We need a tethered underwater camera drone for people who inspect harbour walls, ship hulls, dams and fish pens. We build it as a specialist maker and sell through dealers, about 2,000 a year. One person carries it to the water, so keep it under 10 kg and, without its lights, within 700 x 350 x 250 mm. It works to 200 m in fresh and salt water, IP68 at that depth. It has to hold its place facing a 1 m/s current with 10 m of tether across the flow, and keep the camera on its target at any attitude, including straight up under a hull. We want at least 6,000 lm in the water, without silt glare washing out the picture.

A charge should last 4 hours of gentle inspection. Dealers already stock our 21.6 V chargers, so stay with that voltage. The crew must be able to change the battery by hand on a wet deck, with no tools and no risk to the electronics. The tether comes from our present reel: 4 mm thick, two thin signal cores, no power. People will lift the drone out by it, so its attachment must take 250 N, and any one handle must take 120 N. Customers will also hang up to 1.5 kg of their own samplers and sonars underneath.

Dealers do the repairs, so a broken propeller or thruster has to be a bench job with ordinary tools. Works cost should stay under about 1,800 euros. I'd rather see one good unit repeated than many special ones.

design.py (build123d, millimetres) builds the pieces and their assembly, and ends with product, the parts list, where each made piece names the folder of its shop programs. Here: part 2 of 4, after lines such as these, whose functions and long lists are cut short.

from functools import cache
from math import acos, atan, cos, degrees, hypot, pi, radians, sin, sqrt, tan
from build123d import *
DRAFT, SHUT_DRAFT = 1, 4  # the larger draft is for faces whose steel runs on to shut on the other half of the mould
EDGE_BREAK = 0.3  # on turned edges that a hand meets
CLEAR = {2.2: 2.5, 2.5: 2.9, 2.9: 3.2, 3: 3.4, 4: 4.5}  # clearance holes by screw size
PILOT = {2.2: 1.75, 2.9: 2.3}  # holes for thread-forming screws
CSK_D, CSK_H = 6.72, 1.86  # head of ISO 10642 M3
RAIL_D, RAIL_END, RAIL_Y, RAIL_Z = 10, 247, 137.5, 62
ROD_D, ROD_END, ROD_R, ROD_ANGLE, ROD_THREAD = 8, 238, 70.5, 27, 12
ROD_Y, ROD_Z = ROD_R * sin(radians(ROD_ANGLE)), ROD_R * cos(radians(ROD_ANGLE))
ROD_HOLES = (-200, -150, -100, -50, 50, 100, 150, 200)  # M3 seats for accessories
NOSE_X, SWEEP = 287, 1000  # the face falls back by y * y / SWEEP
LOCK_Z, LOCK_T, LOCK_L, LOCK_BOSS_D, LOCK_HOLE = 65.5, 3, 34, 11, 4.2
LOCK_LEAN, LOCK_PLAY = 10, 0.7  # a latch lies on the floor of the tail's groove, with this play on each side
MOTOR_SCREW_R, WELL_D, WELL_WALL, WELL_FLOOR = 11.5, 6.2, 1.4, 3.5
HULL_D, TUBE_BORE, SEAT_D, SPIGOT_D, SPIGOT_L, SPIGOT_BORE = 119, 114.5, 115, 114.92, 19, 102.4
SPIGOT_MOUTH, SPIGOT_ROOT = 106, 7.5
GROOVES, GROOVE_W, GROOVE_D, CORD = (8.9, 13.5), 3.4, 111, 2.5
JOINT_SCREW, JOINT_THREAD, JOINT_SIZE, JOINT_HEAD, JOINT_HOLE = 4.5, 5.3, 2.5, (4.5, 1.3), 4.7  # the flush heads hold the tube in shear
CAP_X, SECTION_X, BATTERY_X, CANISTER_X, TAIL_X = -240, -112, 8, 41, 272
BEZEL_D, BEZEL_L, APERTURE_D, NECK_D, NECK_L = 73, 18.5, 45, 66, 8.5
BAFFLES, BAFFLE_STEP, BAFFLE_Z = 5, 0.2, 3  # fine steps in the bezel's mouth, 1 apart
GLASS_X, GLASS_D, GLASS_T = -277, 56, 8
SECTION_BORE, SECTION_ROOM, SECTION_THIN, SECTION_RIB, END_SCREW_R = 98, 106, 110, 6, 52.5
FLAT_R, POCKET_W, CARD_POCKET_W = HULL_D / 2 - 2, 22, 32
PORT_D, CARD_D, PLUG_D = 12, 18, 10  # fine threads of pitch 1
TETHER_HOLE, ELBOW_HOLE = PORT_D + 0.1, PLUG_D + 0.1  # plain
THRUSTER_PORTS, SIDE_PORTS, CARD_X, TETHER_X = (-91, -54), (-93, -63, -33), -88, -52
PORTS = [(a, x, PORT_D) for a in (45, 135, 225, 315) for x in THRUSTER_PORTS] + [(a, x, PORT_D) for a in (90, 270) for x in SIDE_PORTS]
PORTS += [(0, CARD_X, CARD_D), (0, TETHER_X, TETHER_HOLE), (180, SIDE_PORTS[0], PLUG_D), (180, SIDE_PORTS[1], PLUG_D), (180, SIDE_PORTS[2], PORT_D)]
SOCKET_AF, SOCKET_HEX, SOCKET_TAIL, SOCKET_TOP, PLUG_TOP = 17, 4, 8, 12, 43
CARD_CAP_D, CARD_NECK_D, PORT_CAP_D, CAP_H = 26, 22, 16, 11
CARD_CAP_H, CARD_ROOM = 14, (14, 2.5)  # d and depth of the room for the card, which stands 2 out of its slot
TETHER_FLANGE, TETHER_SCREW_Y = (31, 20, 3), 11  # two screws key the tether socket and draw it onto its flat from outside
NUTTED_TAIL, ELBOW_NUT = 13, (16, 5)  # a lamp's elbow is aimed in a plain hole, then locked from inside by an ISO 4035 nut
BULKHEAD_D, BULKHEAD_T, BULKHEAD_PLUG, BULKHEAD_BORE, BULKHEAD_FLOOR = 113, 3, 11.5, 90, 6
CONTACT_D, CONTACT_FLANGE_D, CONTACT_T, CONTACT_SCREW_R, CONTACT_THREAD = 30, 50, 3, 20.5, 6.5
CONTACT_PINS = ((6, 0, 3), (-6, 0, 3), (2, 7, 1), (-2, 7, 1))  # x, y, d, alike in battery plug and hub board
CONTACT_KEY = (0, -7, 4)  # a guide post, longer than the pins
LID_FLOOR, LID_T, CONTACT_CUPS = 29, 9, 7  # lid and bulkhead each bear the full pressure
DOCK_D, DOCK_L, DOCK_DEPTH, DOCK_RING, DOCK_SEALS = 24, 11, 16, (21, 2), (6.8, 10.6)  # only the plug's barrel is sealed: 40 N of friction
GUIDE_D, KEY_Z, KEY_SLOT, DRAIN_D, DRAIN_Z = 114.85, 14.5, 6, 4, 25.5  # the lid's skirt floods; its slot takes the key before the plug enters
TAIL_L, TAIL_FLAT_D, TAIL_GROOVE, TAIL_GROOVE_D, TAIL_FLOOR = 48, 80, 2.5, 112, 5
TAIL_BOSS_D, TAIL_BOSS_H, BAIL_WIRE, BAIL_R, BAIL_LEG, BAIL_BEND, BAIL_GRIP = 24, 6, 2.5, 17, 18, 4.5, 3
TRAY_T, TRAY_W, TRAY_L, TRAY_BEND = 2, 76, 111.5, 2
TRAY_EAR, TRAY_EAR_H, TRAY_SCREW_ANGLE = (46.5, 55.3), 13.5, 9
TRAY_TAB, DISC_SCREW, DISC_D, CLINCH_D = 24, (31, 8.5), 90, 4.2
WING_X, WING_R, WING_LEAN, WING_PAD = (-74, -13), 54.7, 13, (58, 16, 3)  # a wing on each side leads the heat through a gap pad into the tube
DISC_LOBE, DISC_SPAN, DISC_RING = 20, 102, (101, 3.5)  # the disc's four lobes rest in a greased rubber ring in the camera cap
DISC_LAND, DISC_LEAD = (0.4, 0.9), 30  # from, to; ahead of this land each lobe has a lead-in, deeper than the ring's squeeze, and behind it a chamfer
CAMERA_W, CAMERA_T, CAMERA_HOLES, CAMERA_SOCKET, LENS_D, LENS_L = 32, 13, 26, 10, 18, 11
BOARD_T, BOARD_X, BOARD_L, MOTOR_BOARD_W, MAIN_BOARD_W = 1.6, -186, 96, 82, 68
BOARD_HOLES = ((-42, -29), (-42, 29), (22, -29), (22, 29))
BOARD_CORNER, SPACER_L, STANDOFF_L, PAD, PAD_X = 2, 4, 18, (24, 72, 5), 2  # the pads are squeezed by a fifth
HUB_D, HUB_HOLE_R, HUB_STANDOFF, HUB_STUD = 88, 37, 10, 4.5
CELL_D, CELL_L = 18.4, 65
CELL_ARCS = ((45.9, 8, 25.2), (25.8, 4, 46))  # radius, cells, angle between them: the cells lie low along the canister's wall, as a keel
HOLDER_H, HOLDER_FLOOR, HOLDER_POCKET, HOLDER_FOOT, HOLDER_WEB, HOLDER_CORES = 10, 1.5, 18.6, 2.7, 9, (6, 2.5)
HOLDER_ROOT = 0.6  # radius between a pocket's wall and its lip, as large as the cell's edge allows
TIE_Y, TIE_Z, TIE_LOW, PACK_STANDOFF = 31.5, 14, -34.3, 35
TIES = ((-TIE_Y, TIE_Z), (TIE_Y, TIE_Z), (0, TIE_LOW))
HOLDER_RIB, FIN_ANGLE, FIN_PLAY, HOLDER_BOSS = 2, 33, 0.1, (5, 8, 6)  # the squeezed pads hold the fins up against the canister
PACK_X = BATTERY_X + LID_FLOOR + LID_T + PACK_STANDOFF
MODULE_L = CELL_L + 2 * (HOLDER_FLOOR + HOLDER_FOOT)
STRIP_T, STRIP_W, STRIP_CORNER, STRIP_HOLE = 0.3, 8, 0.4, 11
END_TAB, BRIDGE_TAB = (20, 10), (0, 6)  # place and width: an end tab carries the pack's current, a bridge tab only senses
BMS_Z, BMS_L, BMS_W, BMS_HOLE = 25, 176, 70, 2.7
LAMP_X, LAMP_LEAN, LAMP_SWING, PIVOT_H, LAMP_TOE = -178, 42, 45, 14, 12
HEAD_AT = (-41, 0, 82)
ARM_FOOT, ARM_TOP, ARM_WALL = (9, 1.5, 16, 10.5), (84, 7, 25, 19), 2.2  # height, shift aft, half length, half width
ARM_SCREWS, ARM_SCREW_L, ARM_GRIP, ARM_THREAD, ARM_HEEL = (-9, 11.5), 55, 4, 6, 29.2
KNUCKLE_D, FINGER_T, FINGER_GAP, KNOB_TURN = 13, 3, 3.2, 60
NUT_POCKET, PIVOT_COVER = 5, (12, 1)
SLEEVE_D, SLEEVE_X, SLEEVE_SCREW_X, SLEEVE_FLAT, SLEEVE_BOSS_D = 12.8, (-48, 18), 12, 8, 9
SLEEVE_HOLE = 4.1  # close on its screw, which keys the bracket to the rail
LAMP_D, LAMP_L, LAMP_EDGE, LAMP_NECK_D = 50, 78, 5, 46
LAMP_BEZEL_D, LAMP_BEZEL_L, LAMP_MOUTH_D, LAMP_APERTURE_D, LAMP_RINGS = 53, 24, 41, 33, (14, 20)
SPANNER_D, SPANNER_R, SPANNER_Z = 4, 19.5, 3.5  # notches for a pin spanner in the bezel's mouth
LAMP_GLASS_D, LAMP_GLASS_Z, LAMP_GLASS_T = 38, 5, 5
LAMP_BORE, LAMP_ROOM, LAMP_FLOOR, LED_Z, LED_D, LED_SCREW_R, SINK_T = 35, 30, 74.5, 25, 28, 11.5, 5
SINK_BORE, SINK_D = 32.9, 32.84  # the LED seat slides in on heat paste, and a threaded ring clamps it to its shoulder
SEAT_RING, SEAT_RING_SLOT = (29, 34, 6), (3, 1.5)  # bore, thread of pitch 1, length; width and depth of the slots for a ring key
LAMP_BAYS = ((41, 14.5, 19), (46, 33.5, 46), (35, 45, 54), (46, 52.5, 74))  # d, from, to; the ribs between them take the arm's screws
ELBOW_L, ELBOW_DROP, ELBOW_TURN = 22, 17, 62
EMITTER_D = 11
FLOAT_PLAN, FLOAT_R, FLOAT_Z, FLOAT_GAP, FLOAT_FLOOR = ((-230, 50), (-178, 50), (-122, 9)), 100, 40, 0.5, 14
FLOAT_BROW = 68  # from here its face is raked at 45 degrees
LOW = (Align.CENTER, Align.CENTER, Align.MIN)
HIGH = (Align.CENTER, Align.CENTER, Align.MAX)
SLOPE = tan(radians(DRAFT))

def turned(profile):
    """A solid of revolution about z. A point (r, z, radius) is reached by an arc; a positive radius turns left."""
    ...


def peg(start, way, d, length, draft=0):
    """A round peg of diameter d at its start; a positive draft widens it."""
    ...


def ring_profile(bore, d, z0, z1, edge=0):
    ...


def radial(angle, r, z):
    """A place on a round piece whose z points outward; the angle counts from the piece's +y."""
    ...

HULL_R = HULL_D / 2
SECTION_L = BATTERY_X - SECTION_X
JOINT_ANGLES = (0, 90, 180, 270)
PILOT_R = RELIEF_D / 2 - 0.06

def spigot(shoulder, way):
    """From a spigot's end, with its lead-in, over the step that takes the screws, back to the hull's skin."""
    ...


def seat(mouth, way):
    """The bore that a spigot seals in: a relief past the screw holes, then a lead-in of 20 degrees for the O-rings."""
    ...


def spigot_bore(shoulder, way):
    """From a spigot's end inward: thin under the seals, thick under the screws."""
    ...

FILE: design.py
def groove_spans(shoulder, way):
    return [sorted((shoulder + way * g, shoulder + way * (g + GROOVE_W))) for g in GROOVES]


def spigot_cuts(shoulder, way):
    grooves = [turned(ring_profile(GROOVE_D, HULL_D, *span)) for span in groove_spans(shoulder, way)]
    return grooves + [radial(a, PILOT_R, shoulder + way * JOINT_SCREW) * peg((0, 0, 1), (0, 0, -1), JOINT_SIZE, JOINT_THREAD + 1) for a in JOINT_ANGLES]


def countersink(depth):
    return turned([(0, 1), (CSK_D / 2, 1), (CSK_D / 2, 0), (CLEAR[3] / 2, (CLEAR[3] - CSK_D) / 2), (CLEAR[3] / 2, -depth), (0, -depth)])


def hull_tube(length):
    with BuildPart() as part:
        inside = [*seat(length, -1), (TUBE_BORE / 2, length - SPIGOT_L - 2), (TUBE_BORE / 2, SPIGOT_L + 2), *seat(0, 1)[::-1]]
        add(turned([(HULL_R - 0.3, 0), (HULL_R, 0.3), (HULL_R, length - 0.3), (HULL_R - 0.3, length), *inside]))
        with Locations([radial(a, HULL_R, z) for a in JOINT_ANGLES for z in (JOINT_SCREW, length - JOINT_SCREW)]):
            Hole(JOINT_HOLE / 2, 5)
    return part.part


def make_forward_tube():
    return hull_tube(SECTION_X - CAP_X)


def make_battery_canister():
    return hull_tube(TAIL_X - CANISTER_X)


CAP_FACE, CAP_LEDGE = GLASS_X + 0.5 - CAP_X, GLASS_X + GLASS_T - CAP_X
CAP_NOSE = [(NECK_D / 2 - 0.7, CAP_FACE), (NECK_D / 2, CAP_FACE + 0.7), (NECK_D / 2, CAP_FACE + NECK_L), (48, CAP_FACE + NECK_L), (58, -2, 60), (HULL_R, -1.5)]
CAP_WINDOW = [(GLASS_D / 2 + 0.5, CAP_FACE), (GLASS_D / 2 + 0.05, CAP_FACE + 1), (GLASS_D / 2 + 0.05, CAP_LEDGE), (APERTURE_D / 2, CAP_LEDGE)]
CAP_ROOM = [*spigot_bore(0, 1), (SPIGOT_BORE / 2, -12), (43, -24), (APERTURE_D / 2, -24)]
DISC_Z = SECTION_X - SPIGOT_L - TRAY_L - sum(DISC_LAND) / 2 - CAP_X
DISC_GROOVE = (DISC_RING[0] + 2 * DISC_RING[1], DISC_Z - 2, DISC_Z + 2)  # d, from, to
WINDOW_GROOVE = (GLASS_D + 3.2, CAP_FACE + 2.2, CAP_FACE + 4.9)
NECK_RELIEF = (NECK_D - 1.6, CAP_FACE + NECK_L - 2, CAP_FACE + NECK_L)


def make_camera_cap():
    with BuildPart() as part:
        add(turned(CAP_NOSE + spigot(0, 1)[::-1] + CAP_ROOM + CAP_WINDOW[::-1]))
        add(spigot_cuts(0, 1), mode=Mode.SUBTRACT)
        add([turned(ring_profile(APERTURE_D, *groove)) for groove in (WINDOW_GROOVE, DISC_GROOVE)], mode=Mode.SUBTRACT)
        add(turned(ring_profile(NECK_RELIEF[0], BEZEL_D, *NECK_RELIEF[1:])), mode=Mode.SUBTRACT)
    return part.part


BEZEL_LIP = GLASS_X + NOSE_X
BEZEL_SKIN = [(BEZEL_D / 2 - 1, 0), (BEZEL_D / 2, 1, 1), (BEZEL_D / 2, BEZEL_L - 0.3), (BEZEL_D / 2 - 0.3, BEZEL_L)]
BEZEL_STEPS = [(APERTURE_D / 2 + (BAFFLES - k) * BAFFLE_STEP, BAFFLE_Z + k + z) for k in range(BAFFLES) for z in (0, 1 - BAFFLE_STEP)]
BEZEL_EDGE = [(BEZEL_STEPS[0][0] + EDGE_BREAK, BAFFLE_Z), (BEZEL_STEPS[0][0], BAFFLE_Z + EDGE_BREAK)]
BEZEL_MOUTH = [(BEZEL_D / 2 - 3, 0), *BEZEL_EDGE, *BEZEL_STEPS[1:], (APERTURE_D / 2, BAFFLE_Z + BAFFLES)]
BEZEL_NUT = [(NECK_D / 2 + 0.3, BEZEL_L), (NECK_D / 2, BEZEL_L - 0.3), (NECK_D / 2, BEZEL_LIP), (APERTURE_D / 2, BEZEL_LIP)]


def make_camera_bezel():
    with BuildPart() as part:
        add(turned(BEZEL_SKIN + BEZEL_NUT + BEZEL_MOUTH[::-1]))
        add(turned(ring_profile(GLASS_D, NECK_D + 0.4, BEZEL_LIP, BEZEL_LIP + 2)), mode=Mode.SUBTRACT)
    return part.part


def pockets():
    """The flats that the ports seal on: angle, first and last z, width."""
    spans = {a: [x - SECTION_X for b, x, _ in PORTS if b == a] for a in range(0, 360, 45)}
    return [(a, min(z), max(z), CARD_POCKET_W if a == 0 else POCKET_W) for a, z in spans.items()]


TRAY_SCREWS = [(s * END_SCREW_R * cos(radians(TRAY_SCREW_ANGLE)), END_SCREW_R * sin(radians(TRAY_SCREW_ANGLE))) for s in (1, -1)]
ROD_ANGLES = (ROD_ANGLE, 180 - ROD_ANGLE, 180 + ROD_ANGLE, -ROD_ANGLE)
SECTION_END = SECTION_L + SPIGOT_L
SECTION_INSIDE = [(SECTION_BORE / 2 + 0.6, SECTION_END), (SECTION_BORE / 2, SECTION_END - 1.6), (SECTION_BORE / 2, 2)]
END_THREAD, SADDLE_THREAD = 8.5, 8
GUIDE = [(GUIDE_D / 2 - 0.6, SECTION_END), (GUIDE_D / 2, SECTION_END - 1.5), (GUIDE_D / 2, SECTION_L), (HULL_R - 0.3, SECTION_L), (HULL_R, SECTION_L - 0.3)]
END_SCREWS = PolarLocations(END_SCREW_R, 4, 45).local_locations
# Bays (d, from, to) leave wall only for the ports and the blind screw holes
FORWARD_BAYS = ((SPIGOT_BORE, END_THREAD + 1.5 - SPIGOT_L, 5), (SECTION_THIN, 1, 11))
TETHER_RIB, SADDLE_RIB = ((x - SECTION_X - SECTION_RIB / 2, x - SECTION_X + SECTION_RIB / 2) for x in (TETHER_X, 0))
AFT_BAYS = ((SECTION_ROOM, 10, TETHER_RIB[0]), (SECTION_BORE + 2, *TETHER_RIB), (SECTION_ROOM, TETHER_RIB[1], 88), (SECTION_ROOM, SADDLE_RIB[1], SECTION_END - BULKHEAD_PLUG))
AFT_BAYS += ((SECTION_THIN, 34.5, 41.5), (SECTION_THIN, 67.5, 71.5), (SECTION_THIN, 86.5, 94), (TUBE_BORE - 0.5, 93, SADDLE_RIB[0]), (SECTION_THIN, SADDLE_RIB[1], 126))
TETHER_SCREWS = [(s * TETHER_SCREW_Y, FLAT_R, TETHER_X - SECTION_X) for s in (1, -1)]
SCALLOP_W, SCALLOP_L, TRAY_LUG = 12, SPIGOT_L - SPIGOT_ROOT - 1.5, 13  # the forward mouth keeps its full wall only at the tray's two lugs
SCALLOP_R = (SPIGOT_MOUTH - SCALLOP_W) / 2
SCALLOPS = ((TRAY_SCREW_ANGLE + TRAY_LUG, 180 - TRAY_SCREW_ANGLE - TRAY_LUG), (180 - TRAY_SCREW_ANGLE + TRAY_LUG, 360 + TRAY_SCREW_ANGLE - TRAY_LUG))


def make_connector_section():
    with BuildPart() as part:
        add(turned(spigot(0, -1) + GUIDE[::-1] + SECTION_INSIDE + [(SECTION_BORE / 2, 0.5 - SPIGOT_L), (SECTION_BORE / 2 + 0.5, -SPIGOT_L)]))
        add([turned(ring_profile(SECTION_BORE - 2, *bay)) for bay in FORWARD_BAYS + AFT_BAYS], mode=Mode.SUBTRACT)
        add(spigot_cuts(0, -1), mode=Mode.SUBTRACT)
        with BuildSketch(Plane.XY.offset(-SPIGOT_L)):
            for start, end in SCALLOPS:
                with BuildLine(mode=Mode.PRIVATE):
                    arc = CenterArc((0, 0), SCALLOP_R, start, end - start)
                SlotArc(arc, SCALLOP_W)
        extrude(amount=SCALLOP_L, dir=(0, 0, 1), mode=Mode.SUBTRACT)
        with Locations(radial(0, GUIDE_D / 2, SECTION_L + KEY_Z)):
            Hole(1.5, CONTACT_THREAD)
        for angle, first, last, width in pockets():
            with BuildSketch(Plane(radial(angle, FLAT_R, (first + last) / 2))):
                SlotCenterToCenter(last - first, width, rotation=90)
            extrude(amount=5, mode=Mode.SUBTRACT)
        add([radial(a, FLAT_R, x - SECTION_X) * peg((0, 0, 0), (0, 0, -1), d, 9) for a, x, d in PORTS], mode=Mode.SUBTRACT)
        add([peg(at, (0, -1, 0), 3, CONTACT_THREAD) for at in TETHER_SCREWS], mode=Mode.SUBTRACT)
        with Locations([radial(a, HULL_R, -SECTION_X) for a in ROD_ANGLES]):
            Hole(1.5, SADDLE_THREAD)
        with Locations([Pos(x, y, -SPIGOT_L) for x, y in TRAY_SCREWS] + [Pos(0, 0, SECTION_END) * p for p in END_SCREWS]):
            Hole(1.5, END_THREAD)
    return part.part


BULKHEAD_SKIN = [(SECTION_BORE / 2 - 0.5, -BULKHEAD_PLUG), (SECTION_BORE / 2 - 0.04, 0.8 - BULKHEAD_PLUG), (SECTION_BORE / 2 - 0.04, 0), (BULKHEAD_D / 2, 0)]
BULKHEAD_RECESS = [(BULKHEAD_BORE / 2, -BULKHEAD_PLUG), (BULKHEAD_BORE / 2, -BULKHEAD_FLOOR), (CONTACT_D / 2, -BULKHEAD_FLOOR)]
BULKHEAD_HOLES = [(p.position + (0, 0, BULKHEAD_T), (0, 0, -1)) for p in PolarLocations(CONTACT_SCREW_R, 2)]  # all blind
BULKHEAD_HOLES += [(p.position - (0, 0, BULKHEAD_FLOOR), (0, 0, 1)) for p in PolarLocations(HUB_HOLE_R, 4, 45)]
BULKHEAD_GROOVE_D = SECTION_BORE - 4
BULKHEAD_GROOVES = [(z - GROOVE_W, z) for z in (-1.8, -6.4)]


def make_bulkhead():
    with BuildPart() as part:
        add(turned(BULKHEAD_SKIN + [(BULKHEAD_D / 2, BULKHEAD_T - 0.5), (BULKHEAD_D / 2 - 0.5, BULKHEAD_T), (CONTACT_D / 2, BULKHEAD_T), *BULKHEAD_RECESS[::-1]]))
        add([turned(ring_profile(BULKHEAD_GROOVE_D, HULL_D, *span)) for span in BULKHEAD_GROOVES], mode=Mode.SUBTRACT)
        add([Pos(0, 0, BULKHEAD_T) * p * countersink(BULKHEAD_T) for p in END_SCREWS], mode=Mode.SUBTRACT)
        add([peg(at, along, 3, CONTACT_THREAD) for at, along in BULKHEAD_HOLES], mode=Mode.SUBTRACT)
    return part.part


LID_L, LID_BACK = CANISTER_X - BATTERY_X, LID_FLOOR + LID_T
LID_SKIRT = [(SEAT_D / 2 + 0.6, 0), (SEAT_D / 2, 1.6), (SEAT_D / 2, LID_FLOOR), (CONTACT_D / 2, LID_FLOOR)]
LID_HOLES = [((s * CONTACT_SCREW_R, 0, LID_FLOOR), (0, 0, 1), 3) for s in (1, -1)] + [((*tie, LID_BACK), (0, 0, -1), 4) for tie in TIES]  # all blind
KEY_END, KEY_FLARE = KEY_Z + 1, 2


def make_battery_lid():
    with BuildPart() as part:
        inside = [*spigot_bore(LID_L, 1), (SPIGOT_BORE / 2, LID_BACK), (CONTACT_D / 2, LID_BACK), *LID_SKIRT[::-1]]
        add(turned([(HULL_R - 0.3, 0), (HULL_R, 0.3), *spigot(LID_L, 1)[::-1], *inside]))
        add(spigot_cuts(LID_L, 1) + [peg(at, along, size, CONTACT_THREAD) for at, along, size in LID_HOLES], mode=Mode.SUBTRACT)
        with BuildSketch(Plane.XZ):
            SlotCenterPoint((0, 0), (0, KEY_END), KEY_SLOT)
            RegularPolygon(KEY_SLOT / 2 + KEY_FLARE, 4)
        extrude(amount=-HULL_D, mode=Mode.SUBTRACT)
        with Locations(radial(180, HULL_R, DRAIN_Z)):
            Hole(DRAIN_D / 2, 5)
    return part.part


TAIL_FLAT_Z, BAIL_Z = TAIL_L - TAIL_BOSS_H, TAIL_L - TAIL_BOSS_H / 2
TAIL_SKIN = [(HULL_R, 21), (TAIL_FLAT_D / 2, TAIL_FLAT_Z, 22), (TAIL_BOSS_D / 2, TAIL_FLAT_Z), (TAIL_BOSS_D / 2, TAIL_L - 0.5), (TAIL_BOSS_D / 2 - 0.5, TAIL_L)]
TAIL_ROOM = [*spigot_bore(0, -1), (SPIGOT_BORE / 2, 31), (41, TAIL_FLAT_Z - TAIL_FLOOR, 16), (PLUG_D / 2, TAIL_FLAT_Z - TAIL_FLOOR)]
BAIL_EYE = (3.6, BAIL_GRIP + 0.3)  # d, depth
TAIL_BAYS = ((107, -1.5, 29), (110, 10, 26), (113, 10, 22))  # d, from, to
LOCK_GROOVE = (TAIL_GROOVE_D, TAIL_GROOVE, TAIL_GROOVE + LOCK_T + 2 * LOCK_PLAY)


def make_battery_tail():
    with BuildPart() as part:
        add(turned([(0, -SPIGOT_L), *spigot(0, -1), *TAIL_SKIN, (0, TAIL_L)]))
        add(turned([(0, -SPIGOT_L), *TAIL_ROOM, (PLUG_D / 2, TAIL_L), (0, TAIL_L)]), mode=Mode.SUBTRACT)
        add(spigot_cuts(0, -1), mode=Mode.SUBTRACT)
        add([turned(ring_profile(SPIGOT_BORE - 2, *bay)) for bay in TAIL_BAYS], mode=Mode.SUBTRACT)
        add(turned(ring_profile(LOCK_GROOVE[0], HULL_D + 2, *LOCK_GROOVE[1:])), mode=Mode.SUBTRACT)
        chamfer(part.edges(Select.LAST).filter_by(GeomType.CIRCLE).group_by(SortBy.RADIUS)[-1], EDGE_BREAK)
        with Locations([radial(a, TAIL_BOSS_D / 2, BAIL_Z) for a in (90, 270)]):
            Hole(BAIL_EYE[0] / 2, BAIL_EYE[1])
    return part.part


BAIL_TIP = TAIL_BOSS_D / 2 - BAIL_GRIP


def make_pull_ring():
    """The battery's handle: a wire bail whose ends spring into the tail's boss."""
    with BuildPart() as part:
        with BuildLine() as path:
            for s in (1, -1):
                FilletPolyline((s * BAIL_TIP, 0), (s * BAIL_R, 0), (s * BAIL_R, -BAIL_LEG), radius=BAIL_BEND)
            CenterArc((0, -BAIL_LEG), BAIL_R, 180, 180)
        with BuildSketch(Plane(origin=path.wire() @ 0, z_dir=path.wire() % 0)):
            Circle(BAIL_WIRE / 2)
        sweep(path=path.wire())
    return part.part


LOCK_SWING = round(180 + LOCK_LEAN + degrees(acos((TAIL_GROOVE_D + LOCK_BOSS_D) / 2 / LOCK_Z)))


def lock_sketch():
    """A latch, shut. With its nut eased it swings out of the tail's groove; standing straight out, it lets the battery pass."""
    hub, drop = LOCK_BOSS_D / 2, LOCK_Z * cos(radians(LOCK_LEAN)) - TAIL_GROOVE_D / 2
    with BuildSketch() as sketch:
        with Locations(Rot(0, 0, -LOCK_LEAN) * Pos(-hub, -drop)):
            RectangleRounded(LOCK_L, hub + drop, hub, align=Align.MIN)
        Circle(LOCK_HOLE / 2, mode=Mode.SUBTRACT)
    return sketch.sketch


def make_battery_lock():
    with BuildPart() as part:
        extrude(lock_sketch(), amount=LOCK_T)
    return part.part


CAP_DEPTH = SOCKET_TOP - SOCKET_HEX + 0.8  # the cap's floor squeezes a flat seal on the socket's mouth


def screw_cap(d, thread, height):
    with BuildPart() as part:
        Cylinder(d / 2, height, align=LOW)
        chamfer(part.edges().filter_by(GeomType.CIRCLE), 0.5)
        Cylinder(thread / 2, CAP_DEPTH, align=LOW, mode=Mode.SUBTRACT)
        with Locations((0, 0, CAP_DEPTH)):
            Cylinder(thread / 2 + 0.2, 2, align=HIGH, mode=Mode.SUBTRACT)
    return part.part


def make_port_cap():
    return screw_cap(PORT_CAP_D, PORT_D, CAP_H)


def make_card_cap():
    with BuildPart() as part:
        add(screw_cap(CARD_CAP_D, CARD_NECK_D, CARD_CAP_H))
        add(peg((0, 0, CAP_DEPTH), (0, 0, 1), *CARD_ROOM), mode=Mode.SUBTRACT)
    return part.part


def hull_fitting(thread, flats, neck=0, tail=SOCKET_TAIL):
    """What screws into a port: tail, hexagon with its O-ring groove, and a threaded neck."""
    with BuildPart() as part:
        with BuildSketch():
            RegularPolygon(flats / 2, 6, major_radius=False, rotation=30)
        extrude(amount=SOCKET_HEX)
        add(turned(ring_profile(thread, thread + 4, 0, 1.2)), mode=Mode.SUBTRACT)
        Cylinder(thread / 2, tail, align=HIGH)
        if neck:
            Cylinder(neck / 2, SOCKET_TOP, align=LOW)
    return part.part


def make_socket(poles):
    with BuildPart() as part:
        add(hull_fitting(PORT_D, SOCKET_AF, PORT_D))
        with Locations((0, 0, SOCKET_TOP)):
            with PolarLocations(2.5, poles):
                Hole(0.6, 5)
    return part.part


def make_tether_socket():
    length, width, thickness = TETHER_FLANGE
    with BuildPart() as part:
        with BuildSketch():
            SlotOverall(length, width)
        extrude(amount=thickness)
        add(turned(ring_profile(PORT_D, PORT_D + 4, 0, 1.2)), mode=Mode.SUBTRACT)
        add(turned([(0, -SOCKET_TAIL), (PORT_D / 2 - 0.5, -SOCKET_TAIL), (PORT_D / 2, 0.5 - SOCKET_TAIL), (PORT_D / 2, SOCKET_TOP), (0, SOCKET_TOP)]))
        add([Pos(s * TETHER_SCREW_Y, 0, thickness) * countersink(thickness) for s in (1, -1)], mode=Mode.SUBTRACT)
        with Locations((0, 0, SOCKET_TOP)):
            with PolarLocations(2.5, 2):
                Hole(0.6, 5)
    return part.part


def make_card_socket():
    with BuildPart() as part:
        add(hull_fitting(CARD_D, 23, tail=SOCKET_TAIL))
        with Locations((0, 0, SOCKET_HEX)):
            Cylinder(CARD_NECK_D / 2, SOCKET_TOP - SOCKET_HEX, align=LOW)
        with Locations((0, 0, SOCKET_TOP)):
            Box(11.4, 1.2, 13, align=HIGH, mode=Mode.SUBTRACT)  # microSD card, 11 x 1
    return part.part


def make_depth_sensor():
    with BuildPart() as part:
        add(hull_fitting(PLUG_D, 16))
        with Locations((0, 0, SOCKET_HEX)):
            Cylinder(6, 4, align=LOW)
            Cylinder(1.7, 4, align=LOW, mode=Mode.SUBTRACT)
    return part.part


def make_test_plug():
    with BuildPart() as part:
        add(hull_fitting(PLUG_D, 16, tail=6))
        with Locations((0, 0, SOCKET_HEX)):
            Cone(7.5, 6, 3, align=LOW)
    return part.part


def make_relief_valve():
    with BuildPart() as part:
        add(hull_fitting(PLUG_D, 16, tail=10))
        with Locations((0, 0, SOCKET_HEX)):
            Cylinder(7, 3, align=LOW)
        with Locations([radial(a, 7, SOCKET_HEX + 1.4) for a in range(0, 360, 60)]):
            Hole(0.9, 3)
        Cylinder(2.5, 10, align=HIGH, mode=Mode.SUBTRACT)
    return part.part


def plug_nut():
    """The ribbed coupling nut of a plug; z = 0 is the port's flat."""
    with BuildPart() as part:
        add(turned([(PORT_D / 2, SOCKET_HEX + 0.5), (8.5, SOCKET_HEX + 0.5), (8.5, 14), (7, 15), (0, 15), (0, SOCKET_TOP), (PORT_D / 2, SOCKET_TOP)]))
        with PolarLocations(9, 10, 18):
            Cylinder(1.2, 16, align=LOW, mode=Mode.SUBTRACT)
    return part.part


def make_plug():
    """It is fitted to a lead that is already threaded: solder cups in the body, and a gland nut with a boot that squeezes the jacket."""
    with BuildPart() as part:
        add(plug_nut())
        add(turned([(0, 15), (7, 15), (8, 17), (8, 26), (4.8, 31), (3.6, PLUG_TOP), (0, PLUG_TOP)]))
        add([turned(ring_profile(6, 12, z, z + 1.2)) for z in (33.5, 36.5, 39.5)], mode=Mode.SUBTRACT)
        add(turned(ring_profile(14, 18, 21, 21.6)), mode=Mode.SUBTRACT)
        with Locations([(s * 9, 0, 21.3) for s in (1, -1)]):
            Box(4, 16, 8, align=LOW, mode=Mode.SUBTRACT)  # spanner flats of the gland nut
    return part.part


TETHER_H, TETHER_TAIL = 18, 28


def make_tether_plug():
    with BuildPart() as part:
        add(plug_nut())
        add(turned([(0, 15), (6.5, 15), (6.5, 21), (4.5, 23, 2), (0, 23)]))
        add(peg((0, 0, TETHER_H), (0, -1, 0), 8, TETHER_TAIL, -2))
    return part.part


# ---------------------------------------------------------------- electronics: the tray's x points aft from the face of its ears

TRAY_X = SECTION_X - SPIGOT_L
WING_Z = -TRAY_T / 2 - TRAY_BEND
WING_Y = (WING_R - TRAY_BEND - TRAY_T + WING_Z * sin(radians(WING_LEAN))) / cos(radians(WING_LEAN))  # the axis of a wing's bend
WING_L, WING_RELIEF = WING_PAD[1] + 1, 3


def make_tray():
    with BuildPart() as wing:
        with BuildSketch(Plane.YZ.offset(WING_X[0])):
            with BuildLine():
                inner = CenterArc((WING_Y, WING_Z), TRAY_BEND, 90, -90 - WING_LEAN)
                outer = CenterArc((WING_Y, WING_Z), TRAY_BEND + TRAY_T, 90, -90 - WING_LEAN)
                leg = (inner % 1) * WING_L
                Polyline(inner @ 1, inner @ 1 + leg, outer @ 1 + leg, outer @ 1)
                Line(inner @ 0, outer @ 0)
            make_face()
        extrude(amount=WING_X[1] - WING_X[0], dir=(1, 0, 0))
        mirror(about=Plane.XZ)
    with BuildPart() as part:
        with BuildSketch(Plane.XZ):
            with Locations((-TRAY_L / 2, -TRAY_T / 2)):
                RectangleRounded(TRAY_L, 3 * TRAY_EAR_H, TRAY_BEND + TRAY_T, align=(Align.CENTER, Align.MIN))
            with Locations((-TRAY_L / 2, TRAY_T / 2)):
                RectangleRounded(TRAY_L - 2 * TRAY_T, 3 * TRAY_EAR_H, TRAY_BEND, align=(Align.CENTER, Align.MIN), mode=Mode.SUBTRACT)
        extrude(amount=TRAY_EAR[1], both=True)
        with BuildSketch(Plane.XY.offset(TRAY_EAR_H)):
            Polygon(tray_plan(0, -TRAY_L, WING_Y), align=None)
        extrude(amount=-2 * TRAY_EAR_H, mode=Mode.INTERSECT)
        add(wing.part)
        add([peg((0, y, z), (-1, 0, 0), CLEAR[3], TRAY_T) for y, z in TRAY_SCREWS], mode=Mode.SUBTRACT)
        add([peg((-TRAY_L, s * DISC_SCREW[0], DISC_SCREW[1]), (1, 0, 0), CLINCH_D, TRAY_T) for s in (1, -1)], mode=Mode.SUBTRACT)
        with Locations([(BOARD_X - TRAY_X + x, y) for x, y in BOARD_HOLES]):
            Hole(CLEAR[3] / 2)
    return part.part


def tray_plan(ear_end, tab_end, wing_end):
    """The tray from above: two ears aft, two wings, two tabs forward, and the web set back between them."""
    back, notch, root = TRAY_BEND + TRAY_T + 1, WING_X[1] + WING_RELIEF, WING_Y - TRAY_T
    half = [(-back, TRAY_EAR[0]), (ear_end, TRAY_EAR[0]), (ear_end, TRAY_EAR[1]), (notch, TRAY_EAR[1]), (notch, root), (WING_X[1], root)]
    half += [(WING_X[1], wing_end), (WING_X[0], wing_end), (WING_X[0], TRAY_W / 2), (tab_end, TRAY_W / 2), (tab_end, TRAY_TAB), (back - TRAY_L, TRAY_TAB)]
    return half + [(x, -y) for x, y in half[::-1]]


def disc_sketch():
    with BuildSketch() as sketch:
        Rectangle(HULL_D, DISC_LOBE)
        Rectangle(DISC_LOBE, HULL_D)
        Circle(DISC_SPAN / 2, mode=Mode.INTERSECT)
        Circle(DISC_D / 2)
        with Locations([(s * DISC_SCREW[0], DISC_SCREW[1]) for s in (1, -1)]):
            Circle(CLEAR[3] / 2, mode=Mode.SUBTRACT)
        with GridLocations(CAMERA_HOLES, CAMERA_HOLES, 2, 2):
            Circle(CLEAR[2.5] / 2, mode=Mode.SUBTRACT)
        with Locations((0, 29)):
            RectangleRounded(30, 16, 4, mode=Mode.SUBTRACT)  # way for the camera's lead
    return sketch.sketch


def make_camera_disc():
    r, lead, (rear, front) = DISC_SPAN / 2, tan(radians(DISC_LEAD)), DISC_LAND
    with BuildPart() as part:
        extrude(disc_sketch(), amount=TRAY_T)
        add(turned([(0, 0), (r - rear * lead, 0), (r, rear), (r, front), (r - (TRAY_T - front) * lead, TRAY_T), (0, TRAY_T)]), mode=Mode.INTERSECT)
    return part.part


def make_camera():
    with BuildPart() as part:
        with BuildSketch():
            RectangleRounded(CAMERA_W, CAMERA_W, 2)
        extrude(amount=CAMERA_T)
        top = CAMERA_T + LENS_L
        add(turned([(0, CAMERA_T), (7, CAMERA_T), (7, top - 5), (LENS_D / 2, top - 4), (LENS_D / 2, top), (7, top), (6.5, top - 1.5), (0, top - 0.2, 17)]))
        with GridLocations(CAMERA_HOLES, CAMERA_HOLES, 2, 2):
            Hole(1.25, 6)
        with Locations((0, CAMERA_W / 2, CAMERA_SOCKET)):
            Box(16.6, 6.4, 4.6, mode=Mode.SUBTRACT)  # JST GH, 12 pins
    return part.part


def stack_board(width):
    with BuildPart() as part:
        with BuildSketch():
            RectangleRounded(BOARD_L, width, BOARD_CORNER)
            with Locations(*BOARD_HOLES):
                Circle(1.6, mode=Mode.SUBTRACT)
        extrude(amount=BOARD_T)
    return part.part


def make_motor_board():
    return stack_board(MOTOR_BOARD_W)


def make_main_board():
    return stack_board(MAIN_BOARD_W)

def make_hub_board():
    with BuildPart() as part:
        Cylinder(HUB_D / 2, BOARD_T, align=LOW)
        with PolarLocations(HUB_HOLE_R, 4, 45):
            Hole(1.6)
        add([peg((x, y, 0), (0, 0, 1), d + 0.2, BOARD_T) for x, y, d in CONTACT_PINS], mode=Mode.SUBTRACT)
    return part.part


def contact_insert(length):
    """The flanged insulator of the battery connector; z = 0 is the face that it is screwed to."""
    with BuildPart() as part:
        Cylinder(CONTACT_FLANGE_D / 2, CONTACT_T, align=LOW)
        Cylinder(CONTACT_D / 2 - 0.1, length, align=HIGH)
        add(turned(ring_profile(CONTACT_D, CONTACT_D + 4, 0, 1.2)), mode=Mode.SUBTRACT)
        add([Pos(s * CONTACT_SCREW_R, 0, CONTACT_T) * countersink(CONTACT_T) for s in (1, -1)], mode=Mode.SUBTRACT)
    return part.part


def make_battery_socket():
    floor = CONTACT_T - DOCK_DEPTH
    tails = BULKHEAD_T + BULKHEAD_FLOOR + HUB_STANDOFF + BOARD_T + 1.5
    with BuildPart() as part:
        add(contact_insert(4 - floor))
        add(turned([(0, floor), (DOCK_D / 2 + 0.1, floor), (DOCK_D / 2 + 0.1, CONTACT_T - 1.4), (DOCK_D / 2 + 0.7, CONTACT_T), (0, CONTACT_T)]), mode=Mode.SUBTRACT)
        add(peg((*CONTACT_KEY[:2], floor), (0, 0, 1), CONTACT_KEY[2], DOCK_DEPTH - 1, -2))
        add([peg((-x, y, -1), (0, 0, -1), d, tails - 1) for x, y, d in CONTACT_PINS])
    return part.part


def make_battery_plug():
    """The live contacts lie deep in a barrel with two O-rings."""
    top = CONTACT_T + DOCK_L
    with BuildPart() as part:
        add(contact_insert(CONTACT_T))
        add(turned([(0, CONTACT_T), (DOCK_D / 2, CONTACT_T), (DOCK_D / 2, top - 0.8), (DOCK_D / 2 - 0.8, top), (0, top)]))
        add([turned(ring_profile(DOCK_RING[0], CONTACT_D, z - 1.35, z + 1.35)) for z in DOCK_SEALS], mode=Mode.SUBTRACT)
        add([peg((x, y, 0), (0, 0, -1), 2 * d, CONTACT_CUPS) for x, y, d in CONTACT_PINS])
        add([peg((x, y, top), (0, 0, -1), d, DOCK_L) for x, y, d in (*CONTACT_PINS, CONTACT_KEY)], mode=Mode.SUBTRACT)
    return part.part


# ---------------------------------------------------------------- cell pack: two modules of three groups, four cells in parallel each

OUTER_CELLS, INNER_CELLS = ([Vector(0, -r).rotate(Axis.Z, (k - (count - 1) / 2) * step) for k in range(count)] for r, count, step in CELL_ARCS)
CELL_GROUPS = (OUTER_CELLS[:3] + INNER_CELLS[:1], OUTER_CELLS[3:5] + INNER_CELLS[1:3], OUTER_CELLS[5:] + INNER_CELLS[3:])  # port, middle, starboard
CELL_SPOTS = [c for group in CELL_GROUPS for c in group]
CELL_Z = HOLDER_FOOT + HOLDER_FLOOR
FIN_TIP = Vector(TUBE_BORE / 2 - FIN_PLAY - HOLDER_RIB / 2, 0).rotate(Axis.Z, FIN_ANGLE)
HOLDER_GATE, HOLDER_GATE_D = INNER_CELLS[2] + (0, HOLDER_POCKET / 2 + 0.5), 2.2  # a stub on an inner cell's lip takes the gate, clear of all that seats
PACK_SCREW_Z = CELL_Z + HOLDER_BOSS[2] / 2


def holder_pilots():
    return [peg((s * TIE_Y, BMS_Z - 6, PACK_SCREW_Z), (0, 1, 0), PILOT[2.2], HULL_R) for s in (1, -1)]


def cell_band(cells, margin):
    """The outline that runs at a margin round these cells' middles."""
    with BuildSketch() as sketch:
        Polygon(cells, align=None)
        offset(amount=margin)
    return sketch.sketch


def holder_rib(a, b):
    with BuildPart() as part:
        with BuildSketch(Plane(origin=(a + b) / 2 + (0, 0, CELL_Z), x_dir=b - a, z_dir=(0, 0, 1))):
            Rectangle((b - a).length, HOLDER_RIB - 0.1)
        extrude(amount=HOLDER_H, taper=DRAFT)
    return part.part


def holder_cores():
    """Pins that core out the plastic between the pockets."""
    cores = [(sum(OUTER_CELLS[1:3] + INNER_CELLS[:2], Vector()) / 4, HOLDER_CORES[0])]
    cores += [(Edge.make_three_point_arc(*OUTER_CELLS[2 * k : 2 * k + 2], INNER_CELLS[k]).arc_center, HOLDER_CORES[1]) for k in (0, 1)]
    return [peg((s * at.X, at.Y, CELL_Z), (0, 0, 1), d, HOLDER_H, DRAFT) for at, d in cores for s in (1, -1)]


def make_cell_holder():
    wall, tie, level = HOLDER_POCKET + 3.6, Vector(TIES[1]), Vector(0, 0, CELL_Z)
    r = HOLDER_POCKET / 2
    pocket = turned([(0, 0), (r - HOLDER_ROOT, 0), (r, HOLDER_ROOT, HOLDER_ROOT), (r + HOLDER_H * SLOPE, HOLDER_H), (0, HOLDER_H)])
    with BuildPart() as frame:
        add([holder_rib(tie, INNER_CELLS[-1]), holder_rib(tie, FIN_TIP), holder_rib(OUTER_CELLS[-1], FIN_TIP)])
        add(peg(FIN_TIP + level, (0, 0, 1), HOLDER_RIB, HOLDER_H, -DRAFT))
        add(peg((OUTER_CELLS[-1] + INNER_CELLS[-1]) / 2 + level, (0, 0, 1), HOLDER_WEB, HOLDER_H, -DRAFT))
        with BuildSketch(Plane.XY.offset(CELL_Z)):
            with Locations((TIE_Y, BMS_Z)):
                Rectangle(*HOLDER_BOSS[:2], align=(Align.CENTER, Align.MAX))  # seat of the protection board
        extrude(amount=HOLDER_BOSS[2], taper=DRAFT / 2)
    with BuildPart() as part:
        add([peg(c + level, (0, 0, 1), wall, HOLDER_H, -DRAFT) for c in CELL_SPOTS])
        add([frame.part, mirror(frame.part, Plane.YZ, mode=Mode.PRIVATE), holder_rib(Vector(TIES[0]), tie)])
        with BuildSketch(Plane.XY.offset(CELL_Z)):
            Polygon(OUTER_CELLS + INNER_CELLS[::-1], align=None)
        extrude(amount=HOLDER_H, dir=(0, 0, 1))
        with BuildSketch(Plane.XY.offset(HOLDER_FOOT)) as lips:
            with Locations(CELL_SPOTS):
                Circle(wall / 2)  # lips under the cells, with the strips between them
            add(cell_band(OUTER_CELLS + INNER_CELLS[::-1], STRIP_W / 2 + 0.5), mode=Mode.SUBTRACT)
            for x, width in (END_TAB, BRIDGE_TAB):
                with GridLocations(2 * x, 0, 2, 1):
                    Rectangle(width + 1, 2 * CELL_ARCS[1][0], mode=Mode.SUBTRACT)
        extrude(amount=HOLDER_FLOOR)
        add(peg(HOLDER_GATE, (0, 0, 1), HOLDER_GATE_D, HOLDER_FOOT, DRAFT))
        with Locations(*TIES):
            add(turned([(0, 0), (4.4, 0), (4.5, CELL_Z), (4, MODULE_L / 2), (0, MODULE_L / 2)]))
            add(turned([(0, 0), (2.2, 0), (2.1, CELL_Z), (2.55, MODULE_L / 2), (0, MODULE_L / 2)]), mode=Mode.SUBTRACT)
        add([Pos(c + level) * pocket for c in CELL_SPOTS] + holder_cores() + holder_pilots(), mode=Mode.SUBTRACT)
        with BuildSketch(Plane.XY.offset(CELL_Z)):
            with Locations(CELL_SPOTS):
                Circle(r - 0.02)  # the radius ends with the lips
            add(lips.sketch_local, mode=Mode.SUBTRACT)
        extrude(amount=HOLDER_ROOT, dir=(0, 0, 1), mode=Mode.SUBTRACT)
    return part.part


def strip_sketch(bridge):
    """An end strip joins the starboard group's cells; a bridge strip joins the middle group's to them."""
    cells, (x, width) = (OUTER_CELLS[3:] + INNER_CELLS[:0:-1], BRIDGE_TAB) if bridge else (CELL_GROUPS[2], END_TAB)
    root = cells[-1].Y - STRIP_W / 2
    with BuildSketch() as sketch:
        Polygon(cells, align=None)
        offset(amount=STRIP_W / 2, kind=Kind.INTERSECTION)
        fillet([v for v in sketch.vertices() if hypot(v.X, v.Y) > CELL_ARCS[0][0] or v.X < 0], STRIP_W / 2)
        rounded = {tuple(v) for e in sketch.edges().filter_by(GeomType.CIRCLE) for v in e.vertices()}
        with Locations((x, root)):
            Rectangle(width, BMS_Z + BOARD_T + 1 - root, align=(Align.CENTER, Align.MIN))
        fillet([v for v in sketch.vertices() if tuple(v) not in rounded], STRIP_CORNER)
        with Locations(TIES[2]):
            Circle(STRIP_HOLE / 2, mode=Mode.SUBTRACT)
    return sketch.sketch


def make_end_strip():
    with BuildPart() as part:
        extrude(strip_sketch(bridge=False), amount=STRIP_T / 2, both=True)
    return part.part


def make_bridge_strip():
    with BuildPart() as part:
        extrude(strip_sketch(bridge=True), amount=STRIP_T / 2, both=True)
    return part.part


def make_cell_patch(length, width, thickness):
    """A gap pad or a bedded thermistor, as it sticks on the +x side of a cell."""
    span = degrees(2 * width / (CELL_D + thickness))
    with BuildPart() as part:
        with BuildSketch(Plane.XZ.rotated((0, 0, -span / 2))):
            with Locations(((CELL_D + thickness) / 2, 0)):
                Rectangle(thickness, length)
        revolve(axis=Axis.Z, revolution_arc=span)
    return part.part


def pack_taps():
    """The strips' tabs, from the pack's minus to its plus: the side that the strip lies on, x, the tab's place and width."""
    front, rear = CELL_Z - STRIP_T / 2, CELL_Z + CELL_L + STRIP_T / 2
    module = ((-1, front, END_TAB), (-1, rear, BRIDGE_TAB), (1, front, BRIDGE_TAB), (1, rear, END_TAB))
    return [(s * side, PACK_X + m * MODULE_L + x, *tab) for m, s in enumerate((1, -1)) for side, x, tab in module]


BMS_X = PACK_X + 2 * MODULE_L + 1 - BMS_L / 2
TAP_SLOT = 1
TAP_SLOTS = [(x - BMS_X + (TAP_SLOT - STRIP_T) / 2, side * y, width + 1.2) for side, x, y, width in pack_taps()]
BMS_HOLES = [(PACK_X + m * MODULE_L + x - BMS_X, s * TIE_Y) for m in (0, 1) for x in (PACK_SCREW_Z, MODULE_L - PACK_SCREW_Z) for s in (1, -1)]
THERMISTOR_PADS = [(PACK_X + (m + 0.5) * MODULE_L - BMS_X, 5 - BMS_W / 2) for m in (0, 1)]
PACK_PADS, PACK_PAD_HOLE = [(11 - BMS_L / 2, y) for y in (5, 17)], 4.8  # minus, plus


def make_protection_board():
    with BuildPart() as part:
        with BuildSketch():
            RectangleRounded(BMS_L, BMS_W, BOARD_CORNER)
            for x, y, length in TAP_SLOTS:
                with Locations((x, y)):
                    SlotOverall(length, TAP_SLOT, rotation=90, mode=Mode.SUBTRACT)
            with Locations(PACK_PADS):
                Circle(PACK_PAD_HOLE / 2, mode=Mode.SUBTRACT)
            with Locations(BMS_HOLES):
                Circle(BMS_HOLE / 2, mode=Mode.SUBTRACT)
        extrude(amount=BOARD_T)
    return part.part


# ---------------------------------------------------------------- floodlight

HEAD = Plane(origin=HEAD_AT, x_dir=(0, 1, 0), z_dir=(cos(radians(LAMP_TOE)), 0, sin(radians(LAMP_TOE))))  # in the arm's frame
FINGER_X = (FINGER_T + FINGER_GAP) / 2
CHEEK_X = FINGER_X + FINGER_GAP / 2
NUT_X, KNOB_X = -CHEEK_X - 3, CHEEK_X + 4
LEDGE_Z = LAMP_GLASS_Z + LAMP_GLASS_T
SINK_Z = LED_Z + BOARD_T


def make_lamp_bracket():
    r, swing = KNUCKLE_D / 2, radians(LAMP_SWING)
    horn = (10, (ARM_FOOT[0] - 10 * sin(swing)) / cos(swing))  # the arm's foot stops on the two horns
    with BuildPart() as part:
        add(peg((SLEEVE_X[0], 0, -PIVOT_H), (1, 0, 0), SLEEVE_D, SLEEVE_X[1] - SLEEVE_X[0]))
        add([peg((SLEEVE_SCREW_X, s * SLEEVE_FLAT, -PIVOT_H), (0, -s, 0), SLEEVE_BOSS_D, 5, DRAFT) for s in (1, -1)])
        for start, end in ((NUT_X, -CHEEK_X), (-FINGER_T / 2, FINGER_T / 2), (CHEEK_X, KNOB_X)):
            with BuildSketch(Plane.YZ.offset(start)):
                Circle(r)
                Polygon((0.2 - r, 0), (-4.5, 3 - PIVOT_H), (4.5, 3 - PIVOT_H), (r - 0.2, 0), align=None)
            extrude(amount=end - start)
        with BuildPart():
            with BuildSketch(Plane.YZ):
                Polygon((-horn[0], horn[1]), (-horn[0], 0), (-4, 3 - PIVOT_H), (4, 3 - PIVOT_H), (horn[0], 0), horn, align=None)
            extrude(amount=FINGER_T, both=True)
            with BuildSketch():
                Polygon((FINGER_T / 2 - 0.1, 0), (0, 40), (0.1 - FINGER_T / 2, 0), (0, -40), align=None)
            extrude(amount=PIVOT_H, both=True, mode=Mode.INTERSECT)
        with BuildSketch(Plane.YZ.offset(NUT_X)):
            Circle(r - 0.3)
            RegularPolygon(3.55, 6, major_radius=False, mode=Mode.SUBTRACT)  # ISO 4032 M4
        extrude(amount=-NUT_POCKET)
        with BuildSketch(Plane.YZ):
            Circle(2.1)
            with Locations((0, -PIVOT_H)):
                Circle(RAIL_D / 2 + 0.05)
        extrude(amount=60, both=True, mode=Mode.SUBTRACT)
        add(peg((SLEEVE_SCREW_X, -SLEEVE_D, -PIVOT_H), (0, 1, 0), SLEEVE_HOLE, 2 * SLEEVE_D), mode=Mode.SUBTRACT)
    return part.part


def arm_body(inset=0.0, floor=0.0):
    with BuildPart() as part:
        for t in (floor / (ARM_TOP[0] - ARM_FOOT[0]), 1):
            z, x, a, b = (low + (high - low) * t for low, high in zip(ARM_FOOT, ARM_TOP))
            with BuildSketch(Plane.XY.offset(z)):
                with Locations((x, 0)):
                    Ellipse(a - inset, b - inset)
        loft()
    return part.part


def arm_screw_seats():
    """Where each long screw's head bears, so that its tip goes ARM_GRIP into the lamp's wall."""
    toe = radians(LAMP_TOE)
    return [Vector(x, 0, HEAD_AT[2] + (x - HEAD_AT[0]) * tan(toe) - LAMP_D / 2 / cos(toe) + ARM_GRIP - ARM_SCREW_L) for x in ARM_SCREWS]


def make_lamp_arm():
    with BuildPart() as part:
        add(arm_body())
        with BuildPart(mode=Mode.SUBTRACT):
            add(arm_body(ARM_WALL, 3))
            add([peg(s + (0, 0, 2.5), (0, 0, -1), WELL_D + 3.4, 12, DRAFT) for s in arm_screw_seats()], mode=Mode.SUBTRACT)
        add(HEAD.location * peg((0, 0, 0), (0, 0, 1), LAMP_D, LAMP_L), mode=Mode.SUBTRACT)
        add(HEAD.location * turned([(0, 0), (LAMP_BEZEL_D / 2 + 1.2, 0), (LAMP_BEZEL_D / 2 + 1.2, LAMP_BEZEL_L), (0, LAMP_BEZEL_L + 10)]), mode=Mode.SUBTRACT)
        split(bisect_by=Plane.YZ.offset(ARM_HEEL), keep=Keep.BOTTOM)  # land for the gate
        for x in (FINGER_X, -FINGER_X):
            with BuildSketch(Plane.YZ.offset(x)):
                Circle(KNUCKLE_D / 2)
                Polygon((-KNUCKLE_D / 2, 0), (KNUCKLE_D / 2, 0), (7, ARM_FOOT[0]), (-7, ARM_FOOT[0]), align=None)
                Circle(2.1, mode=Mode.SUBTRACT)
            extrude(amount=FINGER_T / 2, both=True)
        add([peg(s, (0, 0, -1), WELL_D, s.Z - ARM_FOOT[0], DRAFT) for s in arm_screw_seats()], mode=Mode.SUBTRACT)
        add([peg(s, (0, 0, 1), CLEAR[3], 3) for s in arm_screw_seats()], mode=Mode.SUBTRACT)
    return part.part


LAMP_MOUTH_Z, LAMP_SHOULDER = LAMP_GLASS_Z + 0.3, LAMP_BEZEL_L + 0.3
LAMP_NECK = [(LAMP_NECK_D / 2 - 0.7, LAMP_MOUTH_Z), (LAMP_NECK_D / 2, LAMP_MOUTH_Z + 0.7), (LAMP_NECK_D / 2, LAMP_SHOULDER), (LAMP_D / 2, LAMP_SHOULDER)]
LAMP_INSIDE = [(LAMP_GLASS_D / 2 + 0.35, LAMP_MOUTH_Z), (LAMP_GLASS_D / 2 + 0.05, LAMP_MOUTH_Z + 0.6), (LAMP_GLASS_D / 2 + 0.05, LEDGE_Z), (LAMP_BORE / 2, LEDGE_Z)]
LAMP_INSIDE += [(LAMP_BORE / 2, LAMP_BAYS[0][2]), (SINK_BORE / 2, LAMP_BAYS[0][2] + 1), (SINK_BORE / 2, SINK_Z + SINK_T), (LAMP_ROOM / 2, SINK_Z + SINK_T), (LAMP_ROOM / 2, LAMP_FLOOR)]
SEAT_RELIEF = (SEAT_RING[1] + 0.4, SINK_Z - 1.6, SINK_Z + 0.4)
SEAT_THREAD = (SEAT_RING[1], LAMP_BAYS[0][2], SEAT_RELIEF[1])
LAMP_GROOVE = (LAMP_GLASS_D + 2.4, LAMP_MOUTH_Z + 1.4, LAMP_MOUTH_Z + 3.4)
LAMP_RELIEF = (LAMP_NECK_D - 1.6, LAMP_SHOULDER - 2, LAMP_SHOULDER)


def lamp_screw_holes():
    """The tapped holes for the arm in the head's frame: place on the skin, way in."""
    way = HEAD.to_local_coords(HEAD.origin + Vector(0, 0, 1))
    return [(HEAD.to_local_coords(s + (0, 0, ARM_SCREW_L - ARM_GRIP)), way) for s in arm_screw_seats()]


def make_lamp_body():
    with BuildPart() as part:
        back = [(LAMP_D / 2, LAMP_L - LAMP_EDGE), (LAMP_D / 2 - LAMP_EDGE, LAMP_L, LAMP_EDGE), (ELBOW_HOLE / 2, LAMP_L), (ELBOW_HOLE / 2, LAMP_FLOOR)]
        add(turned(LAMP_NECK + back + LAMP_INSIDE[::-1]))
        add([turned(ring_profile(LAMP_ROOM - 2, *bay)) for bay in (LAMP_GROOVE, SEAT_THREAD, SEAT_RELIEF, *LAMP_BAYS)], mode=Mode.SUBTRACT)
        add(turned(ring_profile(LAMP_RELIEF[0], LAMP_BEZEL_D, *LAMP_RELIEF[1:])), mode=Mode.SUBTRACT)
        add([peg(at - way, way, 3, ARM_THREAD + 1) for at, way in lamp_screw_holes()], mode=Mode.SUBTRACT)
    return part.part


LAMP_BEZEL_SKIN = [(LAMP_BEZEL_D / 2 - 2.5, 0), (LAMP_BEZEL_D / 2, 2.5, 2.5), (LAMP_BEZEL_D / 2, LAMP_BEZEL_L - 1), (LAMP_BEZEL_D / 2 - 1, LAMP_BEZEL_L)]
LAMP_BEZEL_MOUTH = [(LAMP_MOUTH_D / 2, 0), (LAMP_APERTURE_D / 2, LAMP_GLASS_Z - 1)]
LAMP_BEZEL_NUT = [(LAMP_NECK_D / 2 + 0.3, LAMP_BEZEL_L), (LAMP_NECK_D / 2, LAMP_BEZEL_L - 0.3), (LAMP_NECK_D / 2, LAMP_GLASS_Z), (LAMP_APERTURE_D / 2, LAMP_GLASS_Z)]
BUMPER_D, BUMPER_CORD = 50, 2


def make_lamp_bezel():
    with BuildPart() as part:
        add(turned(LAMP_BEZEL_SKIN + LAMP_BEZEL_NUT + LAMP_BEZEL_MOUTH[::-1]))
        add(turned(ring_profile(LAMP_GLASS_D, LAMP_NECK_D + 0.4, LAMP_GLASS_Z, LAMP_GLASS_Z + 2)), mode=Mode.SUBTRACT)
        with PolarLocations(SPANNER_R, 2, 90):
            Hole(SPANNER_D / 2, SPANNER_Z)
        add([turned(ring_profile(BUMPER_D, 2 * LAMP_D, z - BUMPER_CORD / 2, z + BUMPER_CORD / 2)) for z in LAMP_RINGS], mode=Mode.SUBTRACT)
    return part.part


REFLECTOR_SKIN = [(8, LED_Z - 0.1), (8.3, LED_Z - 3), (LAMP_BORE / 2 - 0.1, LEDGE_Z + 4), (LAMP_BORE / 2 - 0.1, LEDGE_Z + 0.1)]
REFLECTOR_BOWL = [(LAMP_APERTURE_D / 2, LEDGE_Z + 0.1), (7, LED_Z - 3.5), (7, LED_Z - 0.1)]


def make_reflector():
    with BuildPart() as part:
        add(turned(REFLECTOR_SKIN + REFLECTOR_BOWL))
    return part.part


LED_WIRES, LED_WIRE_HOLE, LED_WIRE_PITCH = (0, 10.5), 8, 4


def make_led_seat():
    with BuildPart() as part:
        Cylinder(SINK_D / 2, SINK_T, align=LOW)
        chamfer(part.edges().filter_by(GeomType.CIRCLE), 0.5)
        with PolarLocations(LED_SCREW_R, 2):
            Hole(1.25)
        with Locations(LED_WIRES):
            Hole(LED_WIRE_HOLE / 2)
    return part.part


def make_seat_ring():
    bore, d, length = SEAT_RING
    with BuildPart() as part:
        Cylinder(d / 2, length, align=LOW)
        chamfer(part.edges().filter_by(GeomType.CIRCLE), 0.7)
        Hole(bore / 2)
        Box(d, *SEAT_RING_SLOT, align=LOW, mode=Mode.SUBTRACT)
    return part.part


def make_led_board():
    """A chip-on-board emitter on its copper core, set on heat paste; two insulated wires come through the core to its pads."""
    with BuildPart() as part:
        Cylinder(LED_D / 2, BOARD_T, align=LOW)
        Cylinder(EMITTER_D / 2, BOARD_T + 0.7, align=LOW)
        with PolarLocations(LED_SCREW_R, 2):
            Hole(1.35)
        with Locations(LED_WIRES):
            with GridLocations(LED_WIRE_PITCH, 0, 2, 1):
                Hole(0.9)
    return part.part


def make_lamp_elbow():
    """A potted right-angle feed-through; its lead leaves along +y."""
    with BuildPart() as part:
        add(hull_fitting(PLUG_D, 15, tail=NUTTED_TAIL))
        add(turned([(0, SOCKET_HEX), (6.5, SOCKET_HEX), (6.5, ELBOW_L + 1), (2.5, ELBOW_L + 5, 4), (0, ELBOW_L + 5)]))
        add(peg((0, 0, ELBOW_L), (0, 1, 0), 9.6, ELBOW_DROP, -4))
    return part.part


def make_lamp_knob():
    """A spade-head thumb screw, M4 x 20."""
    with BuildPart() as part:
        add(turned([(0, -20), (2, -20), (2, 0), (4, 0), (4, 2), (3, 4), (3, 13), (0, 13)]))
        with BuildSketch(Plane.XZ) as sketch:
            Polygon((-2.5, 8), (2.5, 8), (8, 16), (1.5, 30), (-1.5, 30), (-8, 16), align=None)
            fillet(sketch.vertices().group_by(Axis.Y)[1], 4)
        extrude(amount=1.5, both=True)
    return part.part


# ---------------------------------------------------------------- floats and trim


def arm_float_body():
    with BuildPart() as part:
        add(arm_body(ARM_WALL + 0.3, max(s.Z for s in arm_screw_seats()) + 3 - ARM_FOOT[0]))
        split(bisect_by=Plane(origin=(ARM_SCREWS[0], 0, 0), z_dir=(1, 0, SLOPE)))
        add(peg((ARM_SCREWS[0], 0, ARM_TOP[0]), (0, 0, -1), CLEAR[3], ARM_TOP[0], 0.6), mode=Mode.SUBTRACT)
    return part.part


def arm_float_pin():
    return peg((ARM_SCREWS[1], 0, ARM_FOOT[0]), (0, 0, 1), CLEAR[3], ARM_TOP[0], 0.6)


def make_arm_float():
    """It fills a lamp arm, between and round the two long screws."""
    with BuildPart() as part:
        add(arm_float_body())
        add(HEAD.location * peg((0, 0, 0), (0, 0, 1), LAMP_D + 2 * FLOAT_GAP, LAMP_L), mode=Mode.SUBTRACT)
        add(arm_float_pin(), mode=Mode.SUBTRACT)
    return part.part


def float_seats():
    """Where the nose float's screws bear; each goes into the first seat of an upper rod."""
    return [Pos(ROD_HOLES[0], 0) * Rot(s * ROD_ANGLE, 0, 0) * Pos(0, 0, ROD_R + ROD_D / 2 + FLOAT_FLOOR) for s in (1, -1)]


def float_underside():
    """The room of the hull and the two upper rods, which the nose float straddles."""
    r, depth = ROD_D / 2 + 0.1, 22
    mouth = r + depth * tan(radians(SHUT_DRAFT))
    with BuildPart() as part:
        with BuildSketch(Plane.YZ):
            Circle(HULL_R + FLOAT_GAP)
            with Locations([(s * ROD_Y, ROD_Z) for s in (1, -1)]):
                Circle(r)
                Polygon((r, 0), (-r, 0), (-mouth, -depth), (mouth, -depth), align=None)
        extrude(amount=-NOSE_X)
        with BuildSketch(Plane.XY.offset(ROD_Z + r)):
            with Locations([(FLOAT_PLAN[1][0] + 36, s * (ROD_Y + 15)) for s in (1, -1)]):
                Rectangle(60, 30)  # the outer legs end square
        extrude(amount=-30, taper=-SHUT_DRAFT)
    return part.part


def make_nose_float():
    with BuildPart() as part:
        with BuildSketch(Plane.XY.offset(FLOAT_Z)) as plan:
            Polygon([(x, -y) for x, y in FLOAT_PLAN] + list(FLOAT_PLAN[::-1]), align=None)
            fillet(plan.vertices(), 14)
        extrude(amount=FLOAT_R + 1 - FLOAT_Z, taper=2)
        add(peg((0, 0, 0), (-1, 0, 0), 2 * FLOAT_R, NOSE_X).rotate(Axis.X, 90), mode=Mode.INTERSECT)
        fillet(part.faces().sort_by(Axis.Z)[-1].edges(), 5)
        split(bisect_by=Plane(origin=(FLOAT_PLAN[0][0], 0, FLOAT_BROW), z_dir=(1, 0, -1)))
        add(float_underside(), mode=Mode.SUBTRACT)
        for seat in float_seats():
            with BuildSketch(Plane(seat)):
                Circle(3.5)
            extrude(amount=14, taper=-ROD_ANGLE - 3, mode=Mode.SUBTRACT)
        with Locations(float_seats()):
            Hole(CLEAR[3] / 2, FLOAT_FLOOR + 1)
    return part.part
